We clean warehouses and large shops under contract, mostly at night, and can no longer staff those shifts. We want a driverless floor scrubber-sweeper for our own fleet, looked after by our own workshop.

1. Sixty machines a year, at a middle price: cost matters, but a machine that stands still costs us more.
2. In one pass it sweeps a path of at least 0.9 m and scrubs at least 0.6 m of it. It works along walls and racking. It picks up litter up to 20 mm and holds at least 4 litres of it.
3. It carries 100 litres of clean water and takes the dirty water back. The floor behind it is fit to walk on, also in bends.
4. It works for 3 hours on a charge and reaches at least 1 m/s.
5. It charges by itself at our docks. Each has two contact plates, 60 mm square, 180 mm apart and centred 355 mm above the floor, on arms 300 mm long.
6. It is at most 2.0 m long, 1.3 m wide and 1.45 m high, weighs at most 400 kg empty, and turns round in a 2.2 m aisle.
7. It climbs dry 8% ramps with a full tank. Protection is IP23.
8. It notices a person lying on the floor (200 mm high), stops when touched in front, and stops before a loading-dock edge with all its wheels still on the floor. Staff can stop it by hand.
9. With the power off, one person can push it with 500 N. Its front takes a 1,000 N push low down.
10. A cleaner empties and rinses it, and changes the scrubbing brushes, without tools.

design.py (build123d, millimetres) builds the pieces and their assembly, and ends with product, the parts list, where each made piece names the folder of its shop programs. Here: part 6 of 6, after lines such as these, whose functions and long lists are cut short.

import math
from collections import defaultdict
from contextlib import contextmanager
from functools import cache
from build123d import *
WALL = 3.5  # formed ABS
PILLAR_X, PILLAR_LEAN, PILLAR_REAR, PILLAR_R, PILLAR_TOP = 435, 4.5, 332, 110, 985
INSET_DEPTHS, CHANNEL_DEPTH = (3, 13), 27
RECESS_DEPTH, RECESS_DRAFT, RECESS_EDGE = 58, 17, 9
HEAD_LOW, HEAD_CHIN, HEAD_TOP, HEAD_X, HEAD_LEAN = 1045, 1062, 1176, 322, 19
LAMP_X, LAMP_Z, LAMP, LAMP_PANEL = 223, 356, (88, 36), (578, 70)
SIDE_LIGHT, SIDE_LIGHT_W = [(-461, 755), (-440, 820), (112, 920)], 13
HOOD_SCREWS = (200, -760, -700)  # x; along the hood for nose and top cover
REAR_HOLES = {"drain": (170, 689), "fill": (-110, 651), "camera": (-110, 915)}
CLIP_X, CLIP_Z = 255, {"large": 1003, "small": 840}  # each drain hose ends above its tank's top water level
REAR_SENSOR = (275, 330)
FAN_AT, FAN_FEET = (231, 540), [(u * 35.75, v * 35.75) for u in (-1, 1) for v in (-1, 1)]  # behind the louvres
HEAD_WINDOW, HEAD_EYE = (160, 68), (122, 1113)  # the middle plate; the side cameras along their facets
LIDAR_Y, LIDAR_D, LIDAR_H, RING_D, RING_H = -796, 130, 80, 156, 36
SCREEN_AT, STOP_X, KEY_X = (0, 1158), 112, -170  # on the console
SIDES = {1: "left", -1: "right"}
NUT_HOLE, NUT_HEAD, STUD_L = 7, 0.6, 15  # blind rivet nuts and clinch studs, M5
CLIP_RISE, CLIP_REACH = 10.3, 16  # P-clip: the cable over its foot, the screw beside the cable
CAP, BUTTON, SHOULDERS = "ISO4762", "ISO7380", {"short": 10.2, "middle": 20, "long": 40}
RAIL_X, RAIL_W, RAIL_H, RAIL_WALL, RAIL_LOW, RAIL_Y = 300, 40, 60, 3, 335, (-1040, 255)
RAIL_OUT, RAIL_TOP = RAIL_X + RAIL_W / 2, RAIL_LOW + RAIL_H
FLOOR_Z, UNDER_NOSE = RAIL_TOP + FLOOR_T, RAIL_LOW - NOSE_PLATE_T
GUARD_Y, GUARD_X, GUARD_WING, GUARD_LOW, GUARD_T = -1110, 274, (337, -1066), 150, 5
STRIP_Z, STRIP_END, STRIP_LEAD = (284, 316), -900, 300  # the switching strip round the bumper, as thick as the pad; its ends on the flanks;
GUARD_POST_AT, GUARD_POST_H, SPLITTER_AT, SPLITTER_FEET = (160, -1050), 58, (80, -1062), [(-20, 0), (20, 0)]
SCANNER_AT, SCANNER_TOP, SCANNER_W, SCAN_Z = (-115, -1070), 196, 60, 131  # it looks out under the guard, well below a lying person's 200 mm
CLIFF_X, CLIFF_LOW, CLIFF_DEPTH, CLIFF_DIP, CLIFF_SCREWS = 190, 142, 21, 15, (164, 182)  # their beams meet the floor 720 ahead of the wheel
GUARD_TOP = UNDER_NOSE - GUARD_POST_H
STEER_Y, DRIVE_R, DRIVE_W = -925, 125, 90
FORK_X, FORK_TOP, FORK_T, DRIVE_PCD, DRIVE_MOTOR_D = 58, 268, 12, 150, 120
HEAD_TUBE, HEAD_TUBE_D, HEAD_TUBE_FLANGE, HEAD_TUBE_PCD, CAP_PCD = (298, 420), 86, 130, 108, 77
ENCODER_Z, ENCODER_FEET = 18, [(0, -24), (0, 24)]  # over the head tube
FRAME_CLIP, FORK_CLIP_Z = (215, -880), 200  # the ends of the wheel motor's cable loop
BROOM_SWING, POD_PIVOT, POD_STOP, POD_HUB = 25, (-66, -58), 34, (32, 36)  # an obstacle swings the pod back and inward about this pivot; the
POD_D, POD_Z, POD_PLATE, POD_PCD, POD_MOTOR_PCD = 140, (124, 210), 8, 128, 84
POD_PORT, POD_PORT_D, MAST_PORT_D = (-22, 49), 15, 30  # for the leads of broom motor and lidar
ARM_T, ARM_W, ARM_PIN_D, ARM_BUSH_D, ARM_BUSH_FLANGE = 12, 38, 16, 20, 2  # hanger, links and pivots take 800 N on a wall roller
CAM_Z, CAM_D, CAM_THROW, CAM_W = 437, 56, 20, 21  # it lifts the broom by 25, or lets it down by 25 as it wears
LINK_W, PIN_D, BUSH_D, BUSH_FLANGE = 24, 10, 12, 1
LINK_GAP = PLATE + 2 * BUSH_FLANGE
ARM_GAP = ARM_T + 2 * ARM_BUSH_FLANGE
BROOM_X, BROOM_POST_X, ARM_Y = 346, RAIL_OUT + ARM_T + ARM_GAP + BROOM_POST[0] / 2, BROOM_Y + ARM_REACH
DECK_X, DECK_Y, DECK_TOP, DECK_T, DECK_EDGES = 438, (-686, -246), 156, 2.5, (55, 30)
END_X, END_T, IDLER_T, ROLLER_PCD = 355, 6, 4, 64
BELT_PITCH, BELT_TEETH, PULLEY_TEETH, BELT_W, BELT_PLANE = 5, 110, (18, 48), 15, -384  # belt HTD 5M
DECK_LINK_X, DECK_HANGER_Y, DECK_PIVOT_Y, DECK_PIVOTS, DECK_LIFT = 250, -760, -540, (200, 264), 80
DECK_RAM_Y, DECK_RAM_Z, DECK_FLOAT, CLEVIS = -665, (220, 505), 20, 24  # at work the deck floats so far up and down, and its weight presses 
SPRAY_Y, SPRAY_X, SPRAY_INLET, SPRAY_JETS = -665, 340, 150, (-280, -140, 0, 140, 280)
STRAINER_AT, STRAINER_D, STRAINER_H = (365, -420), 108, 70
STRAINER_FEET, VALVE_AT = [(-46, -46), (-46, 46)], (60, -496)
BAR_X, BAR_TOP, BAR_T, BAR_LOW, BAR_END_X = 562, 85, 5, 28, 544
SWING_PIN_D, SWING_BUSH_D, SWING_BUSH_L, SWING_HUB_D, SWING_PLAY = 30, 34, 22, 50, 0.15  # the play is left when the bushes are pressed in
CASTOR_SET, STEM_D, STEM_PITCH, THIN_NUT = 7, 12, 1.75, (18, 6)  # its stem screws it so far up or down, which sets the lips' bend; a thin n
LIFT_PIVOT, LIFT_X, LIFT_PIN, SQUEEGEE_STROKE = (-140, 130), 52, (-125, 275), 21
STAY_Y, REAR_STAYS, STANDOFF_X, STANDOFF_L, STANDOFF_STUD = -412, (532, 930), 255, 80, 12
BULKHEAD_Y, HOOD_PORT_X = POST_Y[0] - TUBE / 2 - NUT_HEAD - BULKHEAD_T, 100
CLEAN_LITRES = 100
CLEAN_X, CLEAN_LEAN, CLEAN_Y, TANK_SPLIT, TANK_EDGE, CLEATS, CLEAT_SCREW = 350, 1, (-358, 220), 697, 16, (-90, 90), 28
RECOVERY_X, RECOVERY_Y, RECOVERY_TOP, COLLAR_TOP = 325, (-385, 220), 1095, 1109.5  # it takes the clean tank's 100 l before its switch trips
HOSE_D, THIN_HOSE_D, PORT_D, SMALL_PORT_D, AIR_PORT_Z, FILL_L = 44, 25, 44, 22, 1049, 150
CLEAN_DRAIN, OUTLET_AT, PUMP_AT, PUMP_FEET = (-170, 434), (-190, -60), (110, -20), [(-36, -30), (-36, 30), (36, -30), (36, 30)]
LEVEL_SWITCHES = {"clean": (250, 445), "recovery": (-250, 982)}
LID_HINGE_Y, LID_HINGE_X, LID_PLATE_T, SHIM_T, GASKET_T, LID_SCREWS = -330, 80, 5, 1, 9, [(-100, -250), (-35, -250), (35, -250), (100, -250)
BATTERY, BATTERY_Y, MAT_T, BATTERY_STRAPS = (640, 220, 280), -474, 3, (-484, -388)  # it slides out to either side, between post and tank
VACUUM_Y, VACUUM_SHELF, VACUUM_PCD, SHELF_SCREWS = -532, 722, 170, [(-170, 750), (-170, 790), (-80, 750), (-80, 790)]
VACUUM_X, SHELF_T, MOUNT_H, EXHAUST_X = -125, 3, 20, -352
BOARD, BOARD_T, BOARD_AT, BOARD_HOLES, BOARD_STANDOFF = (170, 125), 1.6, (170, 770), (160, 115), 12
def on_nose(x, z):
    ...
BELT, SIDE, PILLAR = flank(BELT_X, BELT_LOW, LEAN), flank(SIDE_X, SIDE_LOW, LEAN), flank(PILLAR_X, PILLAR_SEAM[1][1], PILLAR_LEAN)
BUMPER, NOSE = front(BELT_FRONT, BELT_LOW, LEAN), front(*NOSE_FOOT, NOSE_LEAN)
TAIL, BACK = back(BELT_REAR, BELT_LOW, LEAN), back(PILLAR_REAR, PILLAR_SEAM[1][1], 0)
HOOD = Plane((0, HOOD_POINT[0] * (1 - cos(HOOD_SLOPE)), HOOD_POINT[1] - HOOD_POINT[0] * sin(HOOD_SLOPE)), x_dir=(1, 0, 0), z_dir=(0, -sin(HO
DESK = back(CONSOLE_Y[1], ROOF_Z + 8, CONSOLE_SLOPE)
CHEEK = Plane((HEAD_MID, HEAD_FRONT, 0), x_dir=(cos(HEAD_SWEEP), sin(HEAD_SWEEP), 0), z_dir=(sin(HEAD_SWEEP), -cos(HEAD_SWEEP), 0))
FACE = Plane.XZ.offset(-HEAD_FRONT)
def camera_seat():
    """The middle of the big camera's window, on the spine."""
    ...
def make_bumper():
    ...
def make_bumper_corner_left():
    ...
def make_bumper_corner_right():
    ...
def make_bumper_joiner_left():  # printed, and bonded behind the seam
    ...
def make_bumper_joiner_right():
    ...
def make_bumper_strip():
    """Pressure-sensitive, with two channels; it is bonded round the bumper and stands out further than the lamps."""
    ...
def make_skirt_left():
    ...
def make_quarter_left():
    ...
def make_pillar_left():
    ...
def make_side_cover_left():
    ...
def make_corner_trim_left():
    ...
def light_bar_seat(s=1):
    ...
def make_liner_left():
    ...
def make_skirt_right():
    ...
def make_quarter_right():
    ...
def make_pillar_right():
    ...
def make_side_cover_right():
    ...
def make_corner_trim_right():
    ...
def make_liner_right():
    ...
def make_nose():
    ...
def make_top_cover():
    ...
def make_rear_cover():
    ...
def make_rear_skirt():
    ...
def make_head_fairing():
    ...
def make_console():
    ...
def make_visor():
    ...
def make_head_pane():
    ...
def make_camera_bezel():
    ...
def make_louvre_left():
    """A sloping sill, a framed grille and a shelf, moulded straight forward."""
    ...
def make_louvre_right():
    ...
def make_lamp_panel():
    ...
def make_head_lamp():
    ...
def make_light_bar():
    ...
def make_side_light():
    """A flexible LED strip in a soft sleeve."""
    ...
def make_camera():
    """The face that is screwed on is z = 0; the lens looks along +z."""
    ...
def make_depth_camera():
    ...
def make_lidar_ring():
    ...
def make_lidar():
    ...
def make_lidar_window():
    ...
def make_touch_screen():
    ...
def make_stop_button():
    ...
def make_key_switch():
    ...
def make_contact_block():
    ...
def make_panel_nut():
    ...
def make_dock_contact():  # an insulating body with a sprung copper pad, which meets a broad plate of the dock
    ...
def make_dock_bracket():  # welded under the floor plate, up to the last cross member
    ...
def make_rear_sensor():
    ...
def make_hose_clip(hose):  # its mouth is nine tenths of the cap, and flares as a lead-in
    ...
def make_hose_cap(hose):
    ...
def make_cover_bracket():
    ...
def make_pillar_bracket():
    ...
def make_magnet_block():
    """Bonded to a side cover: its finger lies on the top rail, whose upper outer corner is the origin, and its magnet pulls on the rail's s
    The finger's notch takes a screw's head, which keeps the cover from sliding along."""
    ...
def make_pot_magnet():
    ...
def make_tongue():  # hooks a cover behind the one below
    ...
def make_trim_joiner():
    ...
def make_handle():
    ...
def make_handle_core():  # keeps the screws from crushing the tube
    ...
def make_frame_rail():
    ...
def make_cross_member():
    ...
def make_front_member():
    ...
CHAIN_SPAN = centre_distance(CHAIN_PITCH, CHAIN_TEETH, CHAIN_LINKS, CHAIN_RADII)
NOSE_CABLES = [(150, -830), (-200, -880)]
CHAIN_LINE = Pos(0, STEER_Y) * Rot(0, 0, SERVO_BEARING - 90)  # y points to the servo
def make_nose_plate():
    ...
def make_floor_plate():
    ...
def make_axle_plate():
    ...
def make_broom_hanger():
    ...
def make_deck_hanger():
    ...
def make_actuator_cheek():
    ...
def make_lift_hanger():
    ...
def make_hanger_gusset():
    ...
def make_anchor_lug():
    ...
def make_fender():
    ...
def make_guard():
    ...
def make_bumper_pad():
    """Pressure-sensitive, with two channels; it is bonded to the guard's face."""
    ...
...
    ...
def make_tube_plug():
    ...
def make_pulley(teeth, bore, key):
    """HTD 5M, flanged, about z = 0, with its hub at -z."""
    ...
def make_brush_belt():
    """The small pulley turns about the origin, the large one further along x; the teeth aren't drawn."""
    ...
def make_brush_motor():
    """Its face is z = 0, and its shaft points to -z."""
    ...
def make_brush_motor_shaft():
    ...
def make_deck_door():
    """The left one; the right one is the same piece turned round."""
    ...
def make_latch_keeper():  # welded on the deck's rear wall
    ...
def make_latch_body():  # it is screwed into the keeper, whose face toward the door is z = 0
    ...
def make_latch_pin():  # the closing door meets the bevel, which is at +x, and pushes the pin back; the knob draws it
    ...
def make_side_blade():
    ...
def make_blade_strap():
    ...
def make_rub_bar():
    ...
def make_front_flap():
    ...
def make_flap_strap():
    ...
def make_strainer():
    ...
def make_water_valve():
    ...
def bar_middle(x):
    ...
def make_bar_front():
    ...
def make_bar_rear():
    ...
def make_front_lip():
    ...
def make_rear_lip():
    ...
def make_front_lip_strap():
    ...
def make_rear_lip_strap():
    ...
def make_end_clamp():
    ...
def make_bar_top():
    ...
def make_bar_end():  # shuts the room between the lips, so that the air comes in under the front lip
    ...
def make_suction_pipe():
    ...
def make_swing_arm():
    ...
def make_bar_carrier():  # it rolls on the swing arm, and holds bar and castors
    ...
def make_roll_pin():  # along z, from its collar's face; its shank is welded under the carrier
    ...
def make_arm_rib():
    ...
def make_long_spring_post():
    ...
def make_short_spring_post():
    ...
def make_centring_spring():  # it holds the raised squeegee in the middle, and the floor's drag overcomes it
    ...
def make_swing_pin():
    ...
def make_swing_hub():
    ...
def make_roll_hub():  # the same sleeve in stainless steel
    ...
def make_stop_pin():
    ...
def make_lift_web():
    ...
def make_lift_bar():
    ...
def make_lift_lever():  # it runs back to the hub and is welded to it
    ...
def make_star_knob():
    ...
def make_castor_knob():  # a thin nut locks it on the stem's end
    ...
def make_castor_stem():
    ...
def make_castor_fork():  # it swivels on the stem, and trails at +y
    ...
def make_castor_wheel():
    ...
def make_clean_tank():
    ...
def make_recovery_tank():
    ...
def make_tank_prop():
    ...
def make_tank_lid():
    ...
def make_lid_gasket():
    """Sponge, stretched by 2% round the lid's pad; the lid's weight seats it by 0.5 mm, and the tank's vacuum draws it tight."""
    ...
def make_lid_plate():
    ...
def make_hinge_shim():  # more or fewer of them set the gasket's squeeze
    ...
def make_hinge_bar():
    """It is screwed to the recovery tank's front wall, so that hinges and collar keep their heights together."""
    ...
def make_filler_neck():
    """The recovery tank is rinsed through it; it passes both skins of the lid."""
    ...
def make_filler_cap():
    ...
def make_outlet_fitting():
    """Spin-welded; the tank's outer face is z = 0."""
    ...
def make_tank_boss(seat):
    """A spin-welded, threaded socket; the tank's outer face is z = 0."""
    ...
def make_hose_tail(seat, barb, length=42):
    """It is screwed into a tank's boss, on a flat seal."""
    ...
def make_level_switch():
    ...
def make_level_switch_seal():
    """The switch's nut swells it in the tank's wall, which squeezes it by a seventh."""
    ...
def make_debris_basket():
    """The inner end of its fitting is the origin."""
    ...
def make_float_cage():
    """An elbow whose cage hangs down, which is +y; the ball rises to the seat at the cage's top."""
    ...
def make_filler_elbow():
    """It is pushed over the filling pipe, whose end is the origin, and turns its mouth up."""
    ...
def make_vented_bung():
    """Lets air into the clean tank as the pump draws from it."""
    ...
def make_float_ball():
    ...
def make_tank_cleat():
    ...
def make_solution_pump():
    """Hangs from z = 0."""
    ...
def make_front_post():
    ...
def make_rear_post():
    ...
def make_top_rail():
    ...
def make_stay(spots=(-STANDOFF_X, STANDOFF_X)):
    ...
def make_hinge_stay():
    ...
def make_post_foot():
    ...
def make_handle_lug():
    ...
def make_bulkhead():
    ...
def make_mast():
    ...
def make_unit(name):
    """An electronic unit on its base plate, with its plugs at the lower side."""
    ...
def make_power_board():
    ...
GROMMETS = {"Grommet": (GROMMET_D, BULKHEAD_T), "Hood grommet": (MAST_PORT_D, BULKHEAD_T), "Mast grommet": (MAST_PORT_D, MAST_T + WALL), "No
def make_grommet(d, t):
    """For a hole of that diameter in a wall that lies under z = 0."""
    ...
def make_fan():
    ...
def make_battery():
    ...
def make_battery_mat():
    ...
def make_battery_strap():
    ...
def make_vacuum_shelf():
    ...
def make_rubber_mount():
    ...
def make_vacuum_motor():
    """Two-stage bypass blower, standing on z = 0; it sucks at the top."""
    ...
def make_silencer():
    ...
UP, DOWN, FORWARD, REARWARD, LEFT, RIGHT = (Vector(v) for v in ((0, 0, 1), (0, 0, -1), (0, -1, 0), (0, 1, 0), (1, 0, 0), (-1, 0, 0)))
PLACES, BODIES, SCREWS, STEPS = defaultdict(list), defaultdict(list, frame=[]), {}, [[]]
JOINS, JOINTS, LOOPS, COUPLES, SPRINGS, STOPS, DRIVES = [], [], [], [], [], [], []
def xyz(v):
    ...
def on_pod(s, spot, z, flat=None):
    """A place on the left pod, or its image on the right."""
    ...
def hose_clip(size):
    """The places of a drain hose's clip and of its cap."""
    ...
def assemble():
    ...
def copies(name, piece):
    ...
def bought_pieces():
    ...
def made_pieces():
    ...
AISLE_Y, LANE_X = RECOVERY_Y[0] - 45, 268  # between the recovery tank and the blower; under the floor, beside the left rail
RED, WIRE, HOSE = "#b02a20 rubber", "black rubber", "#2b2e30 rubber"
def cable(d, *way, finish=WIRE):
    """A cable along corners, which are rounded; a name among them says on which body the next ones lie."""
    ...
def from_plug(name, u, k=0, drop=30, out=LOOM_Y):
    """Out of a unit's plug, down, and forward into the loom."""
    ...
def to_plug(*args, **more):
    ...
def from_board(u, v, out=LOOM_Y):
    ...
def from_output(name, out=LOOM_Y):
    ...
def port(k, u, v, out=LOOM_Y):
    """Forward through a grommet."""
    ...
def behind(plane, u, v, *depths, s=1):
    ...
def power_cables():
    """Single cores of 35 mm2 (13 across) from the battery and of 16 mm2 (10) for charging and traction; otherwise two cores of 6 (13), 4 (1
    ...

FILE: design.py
def motor_cables():
    servo, cables = [(CHAIN_LINE * Pos(0, CHAIN_SPAN + out, RAIL_LOW + 158)).position for out in (95, 44)], []
    for k, (y, z) in enumerate(BRUSH_MOTORS):
        x = -125 + 18 * k
        cables.append(cable(14, *from_plug("Servo drive", -8 + 16 * k, k, drop=45, out=-728), (x - 20, -690, 440), (x, -675, 355), (x, -570, 355), "deck", (x, y - 70, z), (x, y, z), (-END_X + 185, y, z)))
    for s, side in SIDES.items():
        x, y = NOSE_CABLES[s < 0][0] + 10 * s, NOSE_CABLES[s < 0][1]
        lid, across = [on_pod(s, POD_PORT, POD_Z[1] + over).position for over in (60, -14)], [] if s > 0 else [(120, -745, 560), (-170, -745, 560)]
        cables += [
            cable(6, *from_output(f"{side} broom", -745), *across, (x, y, 400), (x, y, 300), (s * 250, -860, 245), f"{side} pod", *lid),
            cable(4, *from_output(f"{side} cam", -705), (s * 130, -705, 670), (s * 330, -705, 670), (s * 330, -665, CAM_Z + 40), (s * (RAIL_OUT - 17), -665, CAM_Z), (s * (RAIL_OUT - 17), ARM_Y + 100, CAM_Z)),
        ]
    fans = [behind(NOSE, *on_nose(FAN_AT[0], z), RECESS_DEPTH + 2 * WALL + 12, s=s)[0] for s in SIDES for z in (FAN_AT[1] + 38.5, FAN_AT[1] + 80)]
    (clip_x, clip_y), clip_z, leg = FRAME_CLIP, UNDER_NOSE - CLIP_RISE, FORK_X + FORK_T + CLIP_RISE
    return cables + [
        cable(16, *from_plug("Traction drive", -15, drop=50, out=-690)[:2], (-215, -640, 300), (-60, -700, 300), (110, -700, 300), (clip_x, -780, clip_z), (clip_x, clip_y - 110, clip_z),
              (clip_x, clip_y - 110, 215), (clip_x - 15, clip_y + 10, 215), "fork", (135, STEER_Y, 246), (leg, STEER_Y, 246), (leg, STEER_Y, DRIVE_R + DRIVE_MOTOR_D / 2)),  # its loop is long enough for both locks
        cable(8, *from_plug("Servo drive", 8, 2, drop=30, out=-690), (100, -690, 560), (-110, -700, 560), *servo),
        cable(5, *from_output("deck", -700), (105, -700, 430), "deck case", (85, DECK_RAM_Y, 430), (55, DECK_RAM_Y, 430)),
        cable(5, *from_output("squeegee", -695), (120, -695, 326), (156, -600, 326), (156, -170, 326), (156, -110, 295), "squeegee case", (95, 15, LIFT_PIN[1]), (55, 15, LIFT_PIN[1])),
        cable(5, *from_output("pump", -700), (128, -690, 326), (165, -620, 326), (165, -170, 326), (170, -100, 300), (170, 62, 330), (PUMP_AT[0], 62, RAIL_TOP - 42), (PUMP_AT[0], PUMP_AT[1] + 45, RAIL_TOP - 42)),
        cable(4, *from_output("valve", -706), (100, -690, 365), (100, -570, 365), "deck", (100, -520, 270), (*VALVE_AT, 270), (*VALVE_AT, DECK_TOP + 78)),
        cable(3, *from_plug("Converter", -10, drop=20, out=-780), fans[1], fans[0]),
        cable(3, *from_plug("Converter", -18, drop=20, out=-790), fans[3], fans[2]),
        cable(4, *from_output("vacuum", -725), (-45, -725, 660), (-45, -700, 560), *to_plug("Contactor", 22, 1, drop=20, out=-700)),
        cable(11, (VACUUM_X + 50, VACUUM_Y, 805), (-10, VACUUM_Y, 805), *port(0, -10, -10, -708), (-55, -708, 600), *to_plug("Contactor", 10, 1, drop=40, out=-705), finish=RED),
    ]


def signal_cables():
    computer = lambda u, drop=25, out=-700: to_plug("Navigation computer", u, drop=drop, out=out)
    safety = lambda u, drop=20, out=-690: to_plug("Safety controller", u, drop=drop, out=out)
    lamps = lambda u, out=-720: to_plug("Lamp driver", u, drop=20, out=out)
    past_tank = lambda s, z: [(s * 295, 250, z), (s * 339, 206, z), (s * 339, AISLE_Y - 50, z)]
    down_head = lambda s, u: [(s * HOOD_PORT_X + u, -735, 1100), *behind(HOOD, s * HOOD_PORT_X + u, HOOD_SCREWS[2], -25, 30)]
    buttons = [behind(DESK, -s * STOP_X, SCREEN_AT[1], 45, 62) for s in SIDES]
    x, z = REAR_HOLES["camera"]
    (cx, cz), (rx, rz) = LEVEL_SWITCHES.values()
    (scanner_x, scanner_y), (splitter_x, splitter_y), lead_z, cliff_y = SCANNER_AT, SPLITTER_AT, GUARD_TOP + 4, GUARD_Y + GUARD_T + CLIFF_DEPTH / 2
    cables = [
        cable(4, *from_plug("Navigation computer", -14, drop=20, out=-695), (-200, -695, 700), *to_plug("Servo drive", -20, 0, drop=20, out=-695)),
        cable(4, *from_plug("Servo drive", -20, 0, drop=20, out=-690), *to_plug("Traction drive", -22, drop=15, out=-690)),
        cable(4, *from_plug("Navigation computer", -8, drop=20, out=-692), *to_plug("Servo drive", -8, 1, drop=20, out=-692)),
        cable(4, *from_board(49.5, 54.5, -700), (100, -700, 810), *computer(24)),
        cable(4, *from_board(49.5, 54.5, -730), (225, -730, 470), *to_plug("Servo drive", 22, 2, drop=15, out=-695)),
        cable(5, (26, STEER_Y, HEAD_TUBE[1] + ENCODER_Z + 9), (90, STEER_Y, HEAD_TUBE[1] + ENCODER_Z + 9), (190, -760, 420), *to_plug("Servo drive", -8, 2, drop=18, out=-700)),
        cable(4, (-175, BATTERY_Y + 40, FLOOR_Z + MAT_T + BATTERY[2] + 12), (-175, BATTERY_Y + 40, 708), (-10, BATTERY_Y + 40, 708), *port(0, 2, -15, -690), *computer(18, 35, -690)),
        cable(4, *from_plug("Safety controller", -22, drop=20, out=-690), (70, -690, 800), (40, -700, 640), *to_plug("Contactor", -22, drop=20, out=-700)),
        cable(4, *from_plug("Safety controller", -14, drop=25, out=-705), *computer(12, 20, -705)),
        cable(4, *from_plug("Safety controller", 22, drop=15, out=-675), *to_plug("Precharge contactor", -8, drop=20, out=-675)),
        cable(4, *from_plug("Safety controller", -18, drop=20, out=-715), *to_plug("Converter", 6, drop=20, out=-715)),  # the key's enable
        cable(4, *from_plug("Safety controller", -10, drop=20, out=-725), *to_plug("Traction drive", -6, drop=15, out=-725)),  # safe torque off
        cable(4, *from_plug("Navigation computer", -18, drop=20, out=-680), *to_plug("Lamp driver", 14, drop=25, out=-680)),
        cable(5, (scanner_x - SCANNER_W / 2, scanner_y + 15, 172), (-175, scanner_y + 15, 172), (-190, -1000, 300), (-190, -880, 300), (-190, -880, 420), (-150, -770, 640), *safety(-6, 25, -770)),
        cable(5, (splitter_x, splitter_y + 12, lead_z), (splitter_x, -1020, lead_z), (138, -930, 312), (138, -825, 312), (138, -825, 420), (160, -750, 700), *safety(-6, 25, -750)),
        cable(3, (splitter_x, GUARD_Y - 1.5, GUARD_TOP - 2 * GUARD_T), (splitter_x, GUARD_Y - 1.5, lead_z), (splitter_x, splitter_y - 12, lead_z)),  # bumper pad
        cable(3, *behind(BUMPER, splitter_x, STRIP_LEAD, 0, 24), (splitter_x, splitter_y, GUARD_TOP + 10)),  # bumper strip
        cable(4, *behind(DESK, -KEY_X, SCREEN_AT[1], 45, 62), (KEY_X, 240, 1082), (-STOP_X - 20, 240, 1082), *buttons[1][::-1]),
        cable(4, *from_plug("Safety controller", 8, drop=20, out=-720), *to_plug("Contactor", 8, 2, drop=20, out=-720)),
        cable(5, *buttons[1], (-STOP_X, 240, 1082), (STOP_X - 30, 240, 1082), *buttons[0][::-1]),
        cable(5, *buttons[0], (160, 262, 1065), *past_tank(1, 1045), (285, AISLE_Y - 70, 1000), *port(1, 14, 8, -690), (290, -690, 850), *safety(12)[1:]),
        cable(5, *behind(DESK, *SCREEN_AT, 0, 45), (-60, 262, 1082), (-160, 262, 1065), *past_tank(-1, 1045), (-300, AISLE_Y - 90, 990), (-200, AISLE_Y - 10, 965), (-40, AISLE_Y - 10, 965), (8, AISLE_Y - 50, 900), *port(0, 0, 14, -680), *computer(8, 40, -680)),
        cable(5, (x, PILLAR_REAR - WALL - 22, z), (x, 268, z), (-200, 268, 900), *past_tank(-1, 900)[:2], (-339, AISLE_Y, 900), (0, AISLE_Y, 860), *port(0, 10, 8, -686), *computer(-6, 45, -686)),
        cable(3, (rx, CLEAN_Y[1] + 20, rz), (rx, 262, rz), *past_tank(-1, rz)[:2], (-339, AISLE_Y + 10, rz), (250, AISLE_Y + 10, 900), *port(1, -14, 6, -675), *from_board(77, 26.5, -675)[::-1]),
        cable(3, (cx, CLEAN_Y[1] + 20, cz), (cx, 265, cz), (290, 265, 490), (290, 265, 960), *past_tank(1, 975)[1:], *port(1, -14, -4, -668), *from_board(77, 21.5, -668)[::-1]),
        cable(5, *behind(camera_seat(), 0, 0, 26, 70), (-20, -745, 790), *computer(20, 45, -745)),
        cable(7, (0, LIDAR_Y, HEAD_TOP + RING_H), (0, LIDAR_Y, 1125), *down_head(-1, -6), (-135, -715, 900), *computer(15, 32, -715)),
        cable(5, *behind(FACE, 0, HEAD_EYE[1], 22 + WALL, 60), *down_head(1, -5), (-110, -725, 900), *computer(22, 25, -725)),
    ]
    for s in SIDES:
        cables += [
            cable(5, *behind(CHEEK, *HEAD_EYE, 40 + WALL, 65, s=s), *down_head(s, 5), (-165, -730, 910), *computer(-12 + 5 * s, 30, -730)),
            cable(3, *behind(BUMPER, LAMP_X, LAMP_Z, 0, 24, s=s), (s * LAMP_X, -1060, 408), (s * LAMP_X, -775, 408), (s * LAMP_X, -775, 620), *lamps(-10 + 3 * s, -750)),
            cable(3, *behind(light_bar_seat(s), 0, 0, 0, 100), (-250, -740, 880), *lamps(-20 + 2 * s, -715)),
            cable(3, *behind(SIDE, *SIDE_LIGHT[1], INSET_DEPTHS[1], 60, s=s), (s * 250, AISLE_Y + 10, 830), (20 * s, AISLE_Y + 10, 800), *port(0, 15 * s, -2, -728), *lamps(-14, -728)),
            cable(3, (s * CLIFF_X, cliff_y, CLIFF_SCREWS[1] + 8), (s * CLIFF_X, cliff_y, 240), (s * (GUARD_X + 4), -1085, 245), (s * (GUARD_X + 4), -1085, lead_z), (splitter_x + 7 * s, -1090, lead_z), (splitter_x + 7 * s, splitter_y - 12, lead_z)),
            cable(4, *behind(TAIL, -REAR_SENSOR[0], REAR_SENSOR[1], 40, 65, s=s), (LANE_X - 40, 265, 302 + 3 * s), (LANE_X, 130, 302 + 3 * s), (LANE_X, -704, 302 + 3 * s), (240, -704, 420), (240, -730, 700), *safety(16 + 3 * s, 22, -730)),
        ]
    return cables


def hoses():
    """Suction, vacuum, two drains and exhaust; then the solution, from tank by strainer, pump and valve to the spray bar."""
    pump, exhaust = RAIL_TOP - 42, VACUUM_SHELF + SHELF_T + MOUNT_H + 125
    rear, (px, py), barb = CLEAN_Y[1] + 42, PUMP_AT, DECK_TOP + 30
    strainer_x, pipe = STRAINER_AT[0] - STRAINER_D / 2 - 24, bar_middle(0)
    (dx, dz), (cx, cz) = REAR_HOLES["drain"], CLEAN_DRAIN
    up_to_cap = lambda size, low: [(hose_clip(size)[1] * Pos(0, 0, along)).position for along in (low - CLIP_Z[size], 30)]
    return [cable(d, *way, finish=HOSE) for d, way in [
        (HOSE_D, ["squeegee", (*pipe, BAR_TOP + 52), (*pipe, 300), (0, 530, 480), "frame", (0, 530, 760), (0, 530, AIR_PORT_Z), (0, rear, AIR_PORT_Z)]),
        (HOSE_D, [(VACUUM_X, RECOVERY_Y[0] - 12, AIR_PORT_Z), (VACUUM_X, VACUUM_Y, AIR_PORT_Z), (VACUUM_X, VACUUM_Y, VACUUM_SHELF + SHELF_T + MOUNT_H + 167)]),
        (HOSE_D, [(dx, rear, dz), (dx, 450, dz), (dx - 70, 455, 420), *up_to_cap("large", 420)]),
        (THIN_HOSE_D, [(cx, rear, cz), (cx, 445, cz), (cx - 40, 445, 560), *up_to_cap("small", 680)]),
        (HOSE_D, [(VACUUM_X - 150, VACUUM_Y, exhaust), (EXHAUST_X, VACUUM_Y, exhaust), (EXHAUST_X, VACUUM_Y, RAIL_TOP - 20)]),
        (17, [(*OUTLET_AT, FLOOR_Z - 42), (*OUTLET_AT, 255), (OUTLET_AT[0], -205, 255), (180, -205, 255), "deck", (180, -300, 225), (180, STRAINER_AT[1] - 18, barb), (strainer_x, STRAINER_AT[1] - 18, barb)]),
        (17, ["deck", (strainer_x, STRAINER_AT[1] + 18, barb), (205, STRAINER_AT[1] + 18, barb), (205, -300, barb + 10), "frame", (230, -200, 235), (230, py - 70, 235), (230, py - 70, pump), (px + 55, py - 70, pump)]),
        (17, [(px - 55, py - 70, pump), (-165, py - 70, pump), (-165, py - 70, 295), (-165, -200, 295), (-40, -200, 295), "deck", (-40, -320, 225), (-40, VALVE_AT[1], barb), (VALVE_AT[0] - 46, VALVE_AT[1], barb)]),
        (14, ["deck", (VALVE_AT[0] + 46, VALVE_AT[1], barb), (SPRAY_INLET, VALVE_AT[1], barb), (SPRAY_INLET, -580, 235), (SPRAY_INLET, SPRAY_Y, 235), (SPRAY_INLET, SPRAY_Y, barb - 8)]),
    ]]


def flows():
    """Solution from the deck's inlet to the furthest jet; air from the floor up the squeegee's pipe, and through the recovery tank."""
    return [
        {"of": "water", "bar": 2, "in": [SPRAY_INLET, SPRAY_Y, DECK_TOP + 20], "out": [SPRAY_JETS[0], SPRAY_Y, DECK_UNDER - 11.5], "bore": 1.5},
        {"of": "air", "in": [*bar_middle(0), BAR_LOW + 20], "out": [*bar_middle(0), BAR_TOP + 45], "bore": 32},
        {"of": "air", "in": [0, RECOVERY_Y[1] + 35, AIR_PORT_Z], "out": [VACUUM_X, RECOVERY_Y[0] - 35, AIR_PORT_Z], "bore": 4},
    ]


if __name__ == "__main__":
    wheels = assemble()
    assembly = Compound(children=[
        *copies("Frame rail", make_frame_rail()),  # Frame rail
        *copies("Front member", make_front_member()),  # Front member
        *copies("Cross member", make_cross_member()),  # Cross member
        *copies("Nose plate", make_nose_plate()),  # Nose plate
        *copies("Floor plate", make_floor_plate()),  # Floor plate
        *copies("Clinch nut M5", make_clinch_nut(5)),  # Clinch nut M5
        *copies("Clinch nut M6", make_clinch_nut(6)),  # Clinch nut M6
        *copies("Clinch stud", make_clinch_stud()),  # Clinch stud
        *copies("Axle plate", make_axle_plate()),  # Axle plate
        *copies("Broom hanger", make_broom_hanger()),  # Broom hanger
        *copies("Deck hanger", make_deck_hanger()),  # Deck hanger
        *copies("Actuator cheek", make_actuator_cheek()),  # Actuator cheek
        *copies("Lift hanger", make_lift_hanger()),  # Lift hanger
        *copies("Hanger gusset", make_hanger_gusset()),  # Hanger gusset
        *copies("Anchor lug", make_anchor_lug()),  # Anchor lug
        *copies("Fender", make_fender()),  # Fender
        *copies("Steering stop", make_steering_stop()),  # Steering stop
        *copies("Dock bracket", make_dock_bracket()),  # Dock bracket
        *copies("Rivet nut", make_rivet_nut(7.9, NUT_HEAD, 9.8)),  # Rivet nut
        *copies("Head tube", make_head_tube()),  # Head tube
        *copies("Taper cup", make_taper_cup()),  # Taper cup
        *copies("Taper cone", make_taper_cone()),  # Taper cone
        *copies("Shaft seal", make_shaft_seal()),  # Shaft seal
        *copies("Fork", make_fork()),  # Fork
        *copies("Steering shaft", make_steering_shaft()),  # Steering shaft
        *copies("Large sprocket", make_large_sprocket()),  # Large sprocket
        *copies("Wheel drive", make_wheel_drive()),  # Wheel drive
        *copies("Wheel drive hub", make_wheel_drive_hub()),  # Wheel drive hub
        *copies("Drive tyre", make_drive_tyre()),  # Drive tyre
        *copies("Shaft nut", make_shaft_nut()),  # Shaft nut
        *copies("Encoder magnet", make_encoder_magnet()),  # Encoder magnet
        *copies("Encoder cap", make_encoder_cap()),  # Encoder cap
        *copies("Steering encoder", make_steering_encoder()),  # Steering encoder
        *copies("Steering servo", make_steering_servo()),  # Steering servo
        *copies("Steering servo shaft", make_steering_servo_shaft()),  # Steering servo shaft
        *copies("Small sprocket", make_small_sprocket()),  # Small sprocket
        *copies("End washer M6", make_end_washer(6)),  # End washer M6
        *copies("Steering chain", make_steering_chain()),  # Steering chain
        *copies("Chain guard left", make_chain_guard_left()),  # Chain guard left
        *copies("Chain guard right", make_chain_guard_right()),  # Chain guard right
        *copies("Cable clip", make_cable_clip()),  # Cable clip
        *copies("Nose grommet", make_grommet(*GROMMETS["Nose grommet"])),  # Nose grommet
        *copies("Stub axle", make_stub_axle()),  # Stub axle
        *copies("End washer M12", make_end_washer(12)),  # End washer M12
        *copies("Rear wheel", make_rear_wheel()),  # Rear wheel
        *copies("Rear tyre", make_rear_tyre()),  # Rear tyre
        *copies("Bearing 6205 inner", make_bearing("6205", False)),  # Bearing 6205 inner
        *copies("Bearing 6205 outer", make_bearing("6205", True)),  # Bearing 6205 outer
        *copies("Wheel spacer", make_wheel_spacer()),  # Wheel spacer
        *copies("End washer M10", make_end_washer(10)),  # End washer M10
        *copies("Hub cap", make_hub_cap()),  # Hub cap
        *copies("Pod base", make_pod_base()),  # Pod base
        *copies("Broom motor", make_broom_motor()),  # Broom motor
        *copies("Broom motor shaft", make_broom_motor_shaft()),  # Broom motor shaft
        *copies("Pod tube", make_pod_tube()),  # Pod tube
        *copies("Pod lid", make_pod_lid()),  # Pod lid
        *copies("Broom post", make_broom_post()),  # Broom post
        *copies("Pod grommet", make_grommet(*GROMMETS["Pod grommet"])),  # Pod grommet
        *copies("Wall roller", make_wall_roller()),  # Wall roller
        *copies("Shoulder screw middle", make_shoulder_screw(SHOULDERS["middle"])),  # Shoulder screw middle
        *copies("Broom hub", make_broom_hub()),  # Broom hub
        *copies("Broom disc", make_broom_disc()),  # Broom disc
        *copies("Broom bristles", make_broom_bristles()),  # Broom bristles
        *copies("Broom link", make_broom_link()),  # Broom link
        *copies("Link bush", make_bush(PIN_D, BUSH_D, LINK_GAP, 18, BUSH_FLANGE)),  # Link bush
        *copies("Shoulder screw short", make_shoulder_screw(SHOULDERS["short"])),  # Shoulder screw short
        *copies("Broom arm", make_broom_arm()),  # Broom arm
        *copies("Arm bush", make_bush(ARM_PIN_D, ARM_BUSH_D, ARM_GAP, 24, ARM_BUSH_FLANGE)),  # Arm bush
        *copies("Arm pivot", make_arm_pivot(ARM_GAP + 0.2)),  # Arm pivot
        *copies("Pod pivot", make_arm_pivot(POD_HUB[1] + 2 * ARM_BUSH_FLANGE + 0.2)),  # Pod pivot
        *copies("Broom carrier left", make_broom_carrier_left()),  # Broom carrier left
        *copies("Broom carrier right", make_broom_carrier_right()),  # Broom carrier right
        *copies("Pod hub", make_pod_hub()),  # Pod hub
        *copies("Pod stop pin", make_pod_stop_pin()),  # Pod stop pin
        *copies("Pod spring post", make_pod_spring_post()),  # Pod spring post
        *copies("Pod spring", make_pod_spring()),  # Pod spring
        *copies("Thin nut M12", make_nut(12, *THIN_NUT)),  # Thin nut M12
        *copies("Lift motor", make_lift_motor()),  # Lift motor
        *copies("Lift motor shaft", make_lift_motor_shaft()),  # Lift motor shaft
        *copies("Lift cam", make_lift_cam()),  # Lift cam
        *copies("Cam strap", make_cam_strap()),  # Cam strap
        *copies("Cam set screw", make_cam_set_screw()),  # Cam set screw
        *copies("Safety scanner", make_safety_scanner()),  # Safety scanner
        *copies("Scanner bracket", make_scanner_bracket()),  # Scanner bracket
        *copies("Bumper pad", make_bumper_pad()),  # Bumper pad
        *copies("Cliff sensor", make_cliff_sensor()),  # Cliff sensor
        *copies("Sensor splitter", make_sensor_splitter()),  # Sensor splitter
        *copies("Guard post", make_guard_post()),  # Guard post
        *copies("Guard", make_guard()),  # Guard
        *copies("Deck housing", make_deck_housing()),  # Deck housing
        *copies("Drive plate", make_drive_plate()),  # Drive plate
        *copies("Hopper ledge", make_hopper_ledge()),  # Hopper ledge
        *copies("Deflector", make_deflector()),  # Deflector
        *copies("Pulley shield", make_pulley_shield()),  # Pulley shield
        *copies("Motor plate", make_motor_plate()),  # Motor plate
        *copies("Deck bracket", make_deck_bracket()),  # Deck bracket
        *copies("Deck lug", make_deck_lug()),  # Deck lug
        *copies("Spray bar", make_spray_bar()),  # Spray bar
        *copies("Spray inlet", make_spray_inlet()),  # Spray inlet
        *copies("Tube plug", make_tube_plug()),  # Tube plug
        *copies("Bearing housing", make_bearing_housing()),  # Bearing housing
        *copies("Bearing 6202 inner", make_bearing("6202", False)),  # Bearing 6202 inner
        *copies("Bearing 6202 outer", make_bearing("6202", True)),  # Bearing 6202 outer
        *copies("Bearing spacer", make_bearing_spacer()),  # Bearing spacer
        *copies("Roller shaft", make_roller_shaft()),  # Roller shaft
        *copies("Shaft key", make_shaft_key()),  # Shaft key
        *copies("Drive dog", make_drive_dog()),  # Drive dog
        *copies("End washer M5", make_end_washer(5)),  # End washer M5
        *copies("Pulley spacer", make_pulley_spacer()),  # Pulley spacer
        *copies("Roller pulley", make_pulley(PULLEY_TEETH[1], 15, 5)),  # Roller pulley
        *copies("Brush motor", make_brush_motor()),  # Brush motor
        *copies("Brush motor shaft", make_brush_motor_shaft()),  # Brush motor shaft
        *copies("Motor pulley", make_pulley(PULLEY_TEETH[0], 12, 4)),  # Motor pulley
        *copies("Brush belt", make_brush_belt()),  # Brush belt
        *copies("Belt guard", make_belt_guard()),  # Belt guard
        *copies("Roller core", make_roller_core()),  # Roller core
        *copies("Roller bristles", make_roller_bristles()),  # Roller bristles
        *copies("Idler plate", make_idler_plate()),  # Idler plate
        *copies("Idler pin", make_idler_pin()),  # Idler pin
        *copies("Idler hub", make_idler_hub()),  # Idler hub
        *copies("Hopper", make_hopper()),  # Hopper
        *copies("Hopper end", make_hopper_end()),  # Hopper end
        *copies("Hopper grip", make_hopper_grip()),  # Hopper grip
        *copies("Thumb screw", make_thumb_screw()),  # Thumb screw
        *copies("Front flap", make_front_flap()),  # Front flap
        *copies("Flap strap", make_flap_strap()),  # Flap strap
        *copies("Strainer", make_strainer()),  # Strainer
        *copies("Water valve", make_water_valve()),  # Water valve
        *copies("Deck door", make_deck_door()),  # Deck door
        *copies("Latch keeper", make_latch_keeper()),  # Latch keeper
        *copies("Latch body", make_latch_body()),  # Latch body
        *copies("Latch pin", make_latch_pin()),  # Latch pin
        *copies("Rub bar", make_rub_bar()),  # Rub bar
        *copies("Side blade", make_side_blade()),  # Side blade
        *copies("Blade strap", make_blade_strap()),  # Blade strap
        *copies("Hinge fixed leaf", make_hinge_leaf(False)),  # Hinge fixed leaf
        *copies("Hinge moving leaf", make_hinge_leaf(True)),  # Hinge moving leaf
        *copies("Door hinge fixed leaf", make_hinge_leaf(False)),  # Door hinge fixed leaf
        *copies("Door hinge moving leaf", make_hinge_leaf(True)),  # Door hinge moving leaf
        *copies("Lock nut M5", make_nut(5, 8, 4.7, 1.5)),  # Lock nut M5
        *copies("Deck link", make_deck_link()),  # Deck link
        *copies("Actuator case", make_actuator_case("deck")),  # Actuator case
        *copies("Actuator rod", make_actuator_rod("deck")),  # Actuator rod
        *copies("Short actuator case", make_actuator_case("squeegee")),  # Short actuator case
        *copies("Short actuator rod", make_actuator_rod("squeegee")),  # Short actuator rod
        *copies("Shoulder screw long", make_shoulder_screw(SHOULDERS["long"])),  # Shoulder screw long
        *copies("Lock nut M8", make_nut(8, 13, 6.8, 2.4)),  # Lock nut M8
        *copies("Solution pump", make_solution_pump()),  # Solution pump
        *copies("Lift web", make_lift_web()),  # Lift web
        *copies("Swing hub", make_swing_hub()),  # Swing hub
        *copies("Lift lever", make_lift_lever()),  # Lift lever
        *copies("Lift bar", make_lift_bar()),  # Lift bar
        *copies("Swing bush", make_bush(SWING_PIN_D, SWING_BUSH_D, SWING_BUSH_L, 42, 2)),  # Swing bush
        *copies("Swing arm", make_swing_arm()),  # Swing arm
        *copies("Swing pin", make_swing_pin()),  # Swing pin
        *copies("Stop pin", make_stop_pin()),  # Stop pin
        *copies("Arm rib", make_arm_rib()),  # Arm rib
        *copies("Short spring post", make_short_spring_post()),  # Short spring post
        *copies("Long spring post", make_long_spring_post()),  # Long spring post
        *copies("Centring spring", make_centring_spring()),  # Centring spring
        *copies("Roll hub", make_roll_hub()),  # Roll hub
        *copies("Roll pin", make_roll_pin()),  # Roll pin
        *copies("Bar carrier", make_bar_carrier()),  # Bar carrier

        *copies("Castor stem", make_castor_stem()),  # Castor stem
        *copies("Castor knob", make_castor_knob()),  # Castor knob
        *copies("Castor fork", make_castor_fork()),  # Castor fork
        *copies("Castor wheel", make_castor_wheel()),  # Castor wheel
        *copies("Bar top", make_bar_top()),  # Bar top
        *copies("Suction pipe", make_suction_pipe()),  # Suction pipe
        *copies("Nut M8", make_nut(8, 13, 6.8)),  # Nut M8
        *copies("Bar front", make_bar_front()),  # Bar front
        *copies("Bar rear", make_bar_rear()),  # Bar rear
        *copies("Bar end", make_bar_end()),  # Bar end
        *copies("Front lip", make_front_lip()),  # Front lip
        *copies("Front lip strap", make_front_lip_strap()),  # Front lip strap
        *copies("Rear lip", make_rear_lip()),  # Rear lip
        *copies("Rear lip strap", make_rear_lip_strap()),  # Rear lip strap
        *copies("End clamp", make_end_clamp()),  # End clamp
        *copies("Star knob", make_star_knob()),  # Star knob
        *copies("Battery mat", make_battery_mat()),  # Battery mat
        *copies("Battery", make_battery()),  # Battery
        *copies("Battery strap", make_battery_strap()),  # Battery strap
        *copies("Clean tank", make_clean_tank()),  # Clean tank
        *copies("Outlet fitting", make_outlet_fitting()),  # Outlet fitting
        *copies("Tank cleat", make_tank_cleat()),  # Tank cleat
        *copies("Recovery tank", make_recovery_tank()),  # Recovery tank
        *copies("Tank prop", make_tank_prop()),  # Tank prop
        *copies("Tank boss large", make_tank_boss(PORT_D)),  # Tank boss large
        *copies("Tank boss small", make_tank_boss(SMALL_PORT_D)),  # Tank boss small
        *copies("Front post", make_front_post()),  # Front post
        *copies("Post foot", make_post_foot()),  # Post foot
        *copies("Rear post", make_rear_post()),  # Rear post
        *copies("Top rail", make_top_rail()),  # Top rail
        *copies("Handle lug", make_handle_lug()),  # Handle lug
        *copies("Hinge stay", make_hinge_stay()),  # Hinge stay
        *copies("Stay", make_stay()),  # Stay
        *copies("Drain fitting", make_hose_tail(SMALL_PORT_D, 19)),  # Drain fitting
        *copies("Fill fitting", make_hose_tail(PORT_D, HOSE_D, FILL_L)),  # Fill fitting
        *copies("Hose fitting", make_hose_tail(PORT_D, 38)),  # Hose fitting
        *copies("Level switch", make_level_switch()),  # Level switch
        *copies("Level switch seal", make_level_switch_seal()),  # Level switch seal
        *copies("Debris basket", make_debris_basket()),  # Debris basket
        *copies("Float cage", make_float_cage()),  # Float cage
        *copies("Float ball", make_float_ball()),  # Float ball
        *copies("Bulkhead", make_bulkhead()),  # Bulkhead
        *copies("Grommet", make_grommet(*GROMMETS["Grommet"])),  # Grommet
        *copies("Hood grommet", make_grommet(*GROMMETS["Hood grommet"])),  # Hood grommet
        *copies("Traction drive", make_unit("Traction drive")),  # Traction drive
        *copies("Servo drive", make_unit("Servo drive")),  # Servo drive
        *copies("Navigation computer", make_unit("Navigation computer")),  # Navigation computer
        *copies("Safety controller", make_unit("Safety controller")),  # Safety controller
        *copies("Converter", make_unit("Converter")),  # Converter
        *copies("Contactor", make_unit("Contactor")),  # Contactor
        *copies("Precharge contactor", make_unit("Precharge contactor")),  # Precharge contactor
        *copies("Lamp driver", make_unit("Lamp driver")),  # Lamp driver
        *copies("Fuse box", make_unit("Fuse box")),  # Fuse box
        *copies("Fuse holder", make_unit("Fuse holder")),  # Fuse holder
        *copies("Service plug", make_unit("Service plug")),  # Service plug
        *copies("Board standoff", make_standoff(3, 5.5, BOARD_STANDOFF, 4.8)),  # Board standoff
        *copies("Power board", make_power_board()),  # Power board
        *copies("Vacuum shelf", make_vacuum_shelf()),  # Vacuum shelf
        *copies("Rubber mount", make_rubber_mount()),  # Rubber mount
        *copies("Vacuum motor", make_vacuum_motor()),  # Vacuum motor
        *copies("Silencer", make_silencer()),  # Silencer
        *copies("Bumper", make_bumper()),  # Bumper
        *copies("Bumper corner left", make_bumper_corner_left()),  # Bumper corner left
        *copies("Bumper corner right", make_bumper_corner_right()),  # Bumper corner right
        *copies("Bumper joiner left", make_bumper_joiner_left()),  # Bumper joiner left
        *copies("Bumper joiner right", make_bumper_joiner_right()),  # Bumper joiner right
        *copies("Bumper strip", make_bumper_strip()),  # Bumper strip
        *copies("Cover bracket", make_cover_bracket()),  # Cover bracket
        *copies("Head lamp", make_head_lamp()),  # Head lamp
        *copies("Lamp panel", make_lamp_panel()),  # Lamp panel
        *copies("Skirt left", make_skirt_left()),  # Skirt left
        *copies("Skirt right", make_skirt_right()),  # Skirt right
        *copies("Quarter left", make_quarter_left()),  # Quarter left
        *copies("Quarter right", make_quarter_right()),  # Quarter right
        *copies("Rear skirt", make_rear_skirt()),  # Rear skirt
        *copies("Dock contact", make_dock_contact()),  # Dock contact
        *copies("Rear sensor", make_rear_sensor()),  # Rear sensor
        *copies("Pillar left", make_pillar_left()),  # Pillar left
        *copies("Pillar bracket", make_pillar_bracket()),  # Pillar bracket
        *copies("Pillar right", make_pillar_right()),  # Pillar right
        *copies("Nose", make_nose()),  # Nose
        *copies("Liner left", make_liner_left()),  # Liner left
        *copies("Fan", make_fan()),  # Fan
        *copies("Tapping screw", make_tapping_screw()),  # Tapping screw
        *copies("Louvre left", make_louvre_left()),  # Louvre left
        *copies("Light bar", make_light_bar()),  # Light bar
        *copies("Liner right", make_liner_right()),  # Liner right
        *copies("Louvre right", make_louvre_right()),  # Louvre right
        *copies("Camera bezel", make_camera_bezel()),  # Camera bezel
        *copies("Camera", make_camera()),  # Camera
        *copies("Cover standoff", make_standoff(5, 10, STANDOFF_L, STANDOFF_STUD)),  # Cover standoff
        *copies("Top cover", make_top_cover()),  # Top cover
        *copies("Console", make_console()),  # Console
        *copies("Touch screen", make_touch_screen()),  # Touch screen
        *copies("Stop button", make_stop_button()),  # Stop button
        *copies("Panel nut", make_panel_nut()),  # Panel nut
        *copies("Contact block", make_contact_block()),  # Contact block
        *copies("Key switch", make_key_switch()),  # Key switch
        *copies("Hinge bar", make_hinge_bar()),  # Hinge bar
        *copies("Handle", make_handle()),  # Handle
        *copies("Handle core", make_handle_core()),  # Handle core
        *copies("Mast", make_mast()),  # Mast
        *copies("Visor", make_visor()),  # Visor
        *copies("Depth camera", make_depth_camera()),  # Depth camera
        *copies("Head pane", make_head_pane()),  # Head pane
        *copies("Head fairing", make_head_fairing()),  # Head fairing
        *copies("Mast grommet", make_grommet(*GROMMETS["Mast grommet"])),  # Mast grommet
        *copies("Lidar ring", make_lidar_ring()),  # Lidar ring
        *copies("Lidar", make_lidar()),  # Lidar
        *copies("Lidar window", make_lidar_window()),  # Lidar window
        *copies("Tank lid", make_tank_lid()),  # Tank lid
        *copies("Lid gasket", make_lid_gasket()),  # Lid gasket
        *copies("Tank rivet nut", make_rivet_nut(10, SHIM_T, 12.5)),  # Tank rivet nut
        *copies("Lid plate", make_lid_plate()),  # Lid plate
        *copies("Filler neck", make_filler_neck()),  # Filler neck
        *copies("Filler cap", make_filler_cap()),  # Filler cap
        *copies("Hinge shim", make_hinge_shim()),  # Hinge shim
        *copies("Rear cover", make_rear_cover()),  # Rear cover
        *copies("Hose clip large", make_hose_clip(HOSE_D)),  # Hose clip large
        *copies("Hose cap large", make_hose_cap(HOSE_D)),  # Hose cap large
        *copies("Hose clip small", make_hose_clip(THIN_HOSE_D)),  # Hose clip small
        *copies("Hose cap small", make_hose_cap(THIN_HOSE_D)),  # Hose cap small
        *copies("Filler elbow", make_filler_elbow()),  # Filler elbow
        *copies("Vented bung", make_vented_bung()),  # Vented bung
        *copies("Side cover left", make_side_cover_left()),  # Side cover left
        *copies("Corner trim left", make_corner_trim_left()),  # Corner trim left
        *copies("Trim joiner", make_trim_joiner()),  # Trim joiner
        *copies("Magnet block", make_magnet_block()),  # Magnet block
        *copies("Pot magnet", make_pot_magnet()),  # Pot magnet
        *copies("Tongue", make_tongue()),  # Tongue
        *copies("Side light", make_side_light()),  # Side light
        *copies("Side cover right", make_side_cover_right()),  # Side cover right
        *copies("Corner trim right", make_corner_trim_right()),  # Corner trim right
        *copies("Button screw M3x8", make_screw(BUTTON, 3, 8)),  # Button screw M3x8
        *copies("Button screw M5x8", make_screw(BUTTON, 5, 8)),  # Button screw M5x8
        *copies("Button screw M5x10", make_screw(BUTTON, 5, 10)),  # Button screw M5x10
        *copies("Button screw M5x12", make_screw(BUTTON, 5, 12)),  # Button screw M5x12
        *copies("Button screw M5x16", make_screw(BUTTON, 5, 16)),  # Button screw M5x16
        *copies("Button screw M5x20", make_screw(BUTTON, 5, 20)),  # Button screw M5x20
        *copies("Button screw M6x40", make_screw(BUTTON, 6, 40)),  # Button screw M6x40
        *copies("Button screw M8x16", make_screw(BUTTON, 8, 16)),  # Button screw M8x16
        *copies("Cap screw M3x6", make_screw(CAP, 3, 6)),  # Cap screw M3x6
        *copies("Cap screw M4x8", make_screw(CAP, 4, 8)),  # Cap screw M4x8
        *copies("Cap screw M4x10", make_screw(CAP, 4, 10)),  # Cap screw M4x10
        *copies("Cap screw M4x12", make_screw(CAP, 4, 12)),  # Cap screw M4x12
        *copies("Cap screw M4x25", make_screw(CAP, 4, 25)),  # Cap screw M4x25
        *copies("Cap screw M4x45", make_screw(CAP, 4, 45)),  # Cap screw M4x45
        *copies("Cap screw M5x8", make_screw(CAP, 5, 8)),  # Cap screw M5x8
        *copies("Cap screw M5x10", make_screw(CAP, 5, 10)),  # Cap screw M5x10
        *copies("Cap screw M5x12", make_screw(CAP, 5, 12)),  # Cap screw M5x12
        *copies("Cap screw M5x16", make_screw(CAP, 5, 16)),  # Cap screw M5x16
        *copies("Cap screw M5x90", make_screw(CAP, 5, 90)),  # Cap screw M5x90
        *copies("Cap screw M6x10", make_screw(CAP, 6, 10)),  # Cap screw M6x10
        *copies("Cap screw M6x12", make_screw(CAP, 6, 12)),  # Cap screw M6x12
        *copies("Cap screw M6x16", make_screw(CAP, 6, 16)),  # Cap screw M6x16
        *copies("Cap screw M8x10", make_screw(CAP, 8, 10)),  # Cap screw M8x10
        *copies("Cap screw M8x20", make_screw(CAP, 8, 20)),  # Cap screw M8x20
        *copies("Cap screw M8x25", make_screw(CAP, 8, 25)),  # Cap screw M8x25
        *copies("Cap screw M10x20", make_screw(CAP, 10, 20)),  # Cap screw M10x20
        *copies("Cap screw M12x25", make_screw(CAP, 12, 25)),  # Cap screw M12x25
    ])
    product = {
        "name": "Driverless sweeper-scrubber",
        "yearly": 60,
        "pieces": {**made_pieces(), **bought_pieces()},
        "bodies": dict(BODIES),
        "joins": JOINS,
        "joints": JOINTS,
        "stops": STOPS,
        "loops": LOOPS,
        "couples": COUPLES,
        "springs": SPRINGS,
        "drives": DRIVES,
        "tools": [{"on": "Clean tank-1", "at": [0, 0, 600], "payload_kg": CLEAN_LITRES}],  # the water, which ends up in the recovery tank
        "carries": [{"on": ["Clean tank-1"], "newtons": CLEAN_LITRES * 10}],
        "rolls": {"along": xyz(FORWARD), "wheels": wheels, "driven_by": "drive wheel"},
        # Rails; each lead from the fuse box has both cores, and returns by the box's return bar
        #   25.6 V, always on: battery (300 Ah, 200 A), 150 A fuse, two-pole service plug, fuse box; it feeds converter (15 A fuse) and safety controller (3 A).
        #     The key wakes the safety controller, which enables the converter: with the key out both sleep, and nothing else has power.
        #   Charging (80 A fuse, 16 mm2): through the charging contactor, which the safety controller shuts only in the dock; elsewhere the dock contacts are dead.
        #   25.6 V, switched: main and precharge contactors (200 A) in series, each held and watched by its own channel of the safety controller; the second closes through its resistor first.
        #     Key, either stop button, the bumper pad or the bumper strip drops both. Scanner, cliff sensors and rear sensors take the traction drive's torque off. Each of them sets the brake.
        #     The working draw is 86 A; the drives' limits are set to keep the sum under 150 A.
        #   12 V, 10 A: converter, with fused outputs; computer (4 A), both fans, lamp driver (1.7 A), and through the computer lidar, screen and, at 5 V, the cameras.
        # Drivers
        #   traction drive (120 A, 80 A fuse): wheel motor (42 A, 84 A peak; 6 mm2), its brake and its encoder, in one 16 mm cable
        #   servo drives (30 A, 70 A peak): front and rear brush motor (29 A, 68 A peak; 4 mm2, 40 A fuses) and steering servo (10 A, 20 A peak; 25 A fuse), each with its sensors in one cable
        #   vacuum contactor (30 A fuse, 4 mm2), switched by the power board: vacuum motor (21 A)
        #   power board (25 A fuse): H-bridges (limited to 3.2 A) for both actuators (2.5 A) and both cam motors (1 A); inputs for both level switches;
        #     switches, each with its own fuse, for pump, valve, vacuum contactor and both brooms (4.7 A, 12 A peak), whose currents it reads and cuts off when one jams
        #   CAN: computer, drives, power board, lamp driver, steering encoder and the battery's board
        "cables": power_cables() + motor_cables() + signal_cables() + hoses(),
        "order": STEPS[0],
        "show": [
            {"move": {"deck lift": DECK_LIFT, "squeegee lift": SQUEEGEE_STROKE, "left broom lift": 90, "right broom lift": 90, "steering": 60}, "seconds": 1.2},
            {"move": {"deck lift": 0, "squeegee lift": 0, "left broom lift": 0, "right broom lift": 0, "steering": 0}, "seconds": 1.2},
            {"light": True, "move": {"drive wheel": 360, "left broom": 1440, "right broom": 1440, "front roller": 3600, "rear roller": -3600}, "seconds": 2.6, "steady": True},
            {"move": {"steering": -45, "squeegee swing": 20, "right broom swing": 20, "left broom": 2000, "right broom": 2000}, "seconds": 1},
        ],
        "spec": {"grams": 320000, "volts": 25.6, "watts": 2200, "ip": 23, "run_hours": 3, "flows": flows(),
                 "loads": [{"on": "Handle-1", "newtons": 500, "way": xyz(FORWARD)}, {"on": "Guard-1", "newtons": 1000, "way": xyz(REARWARD)}]},
    }
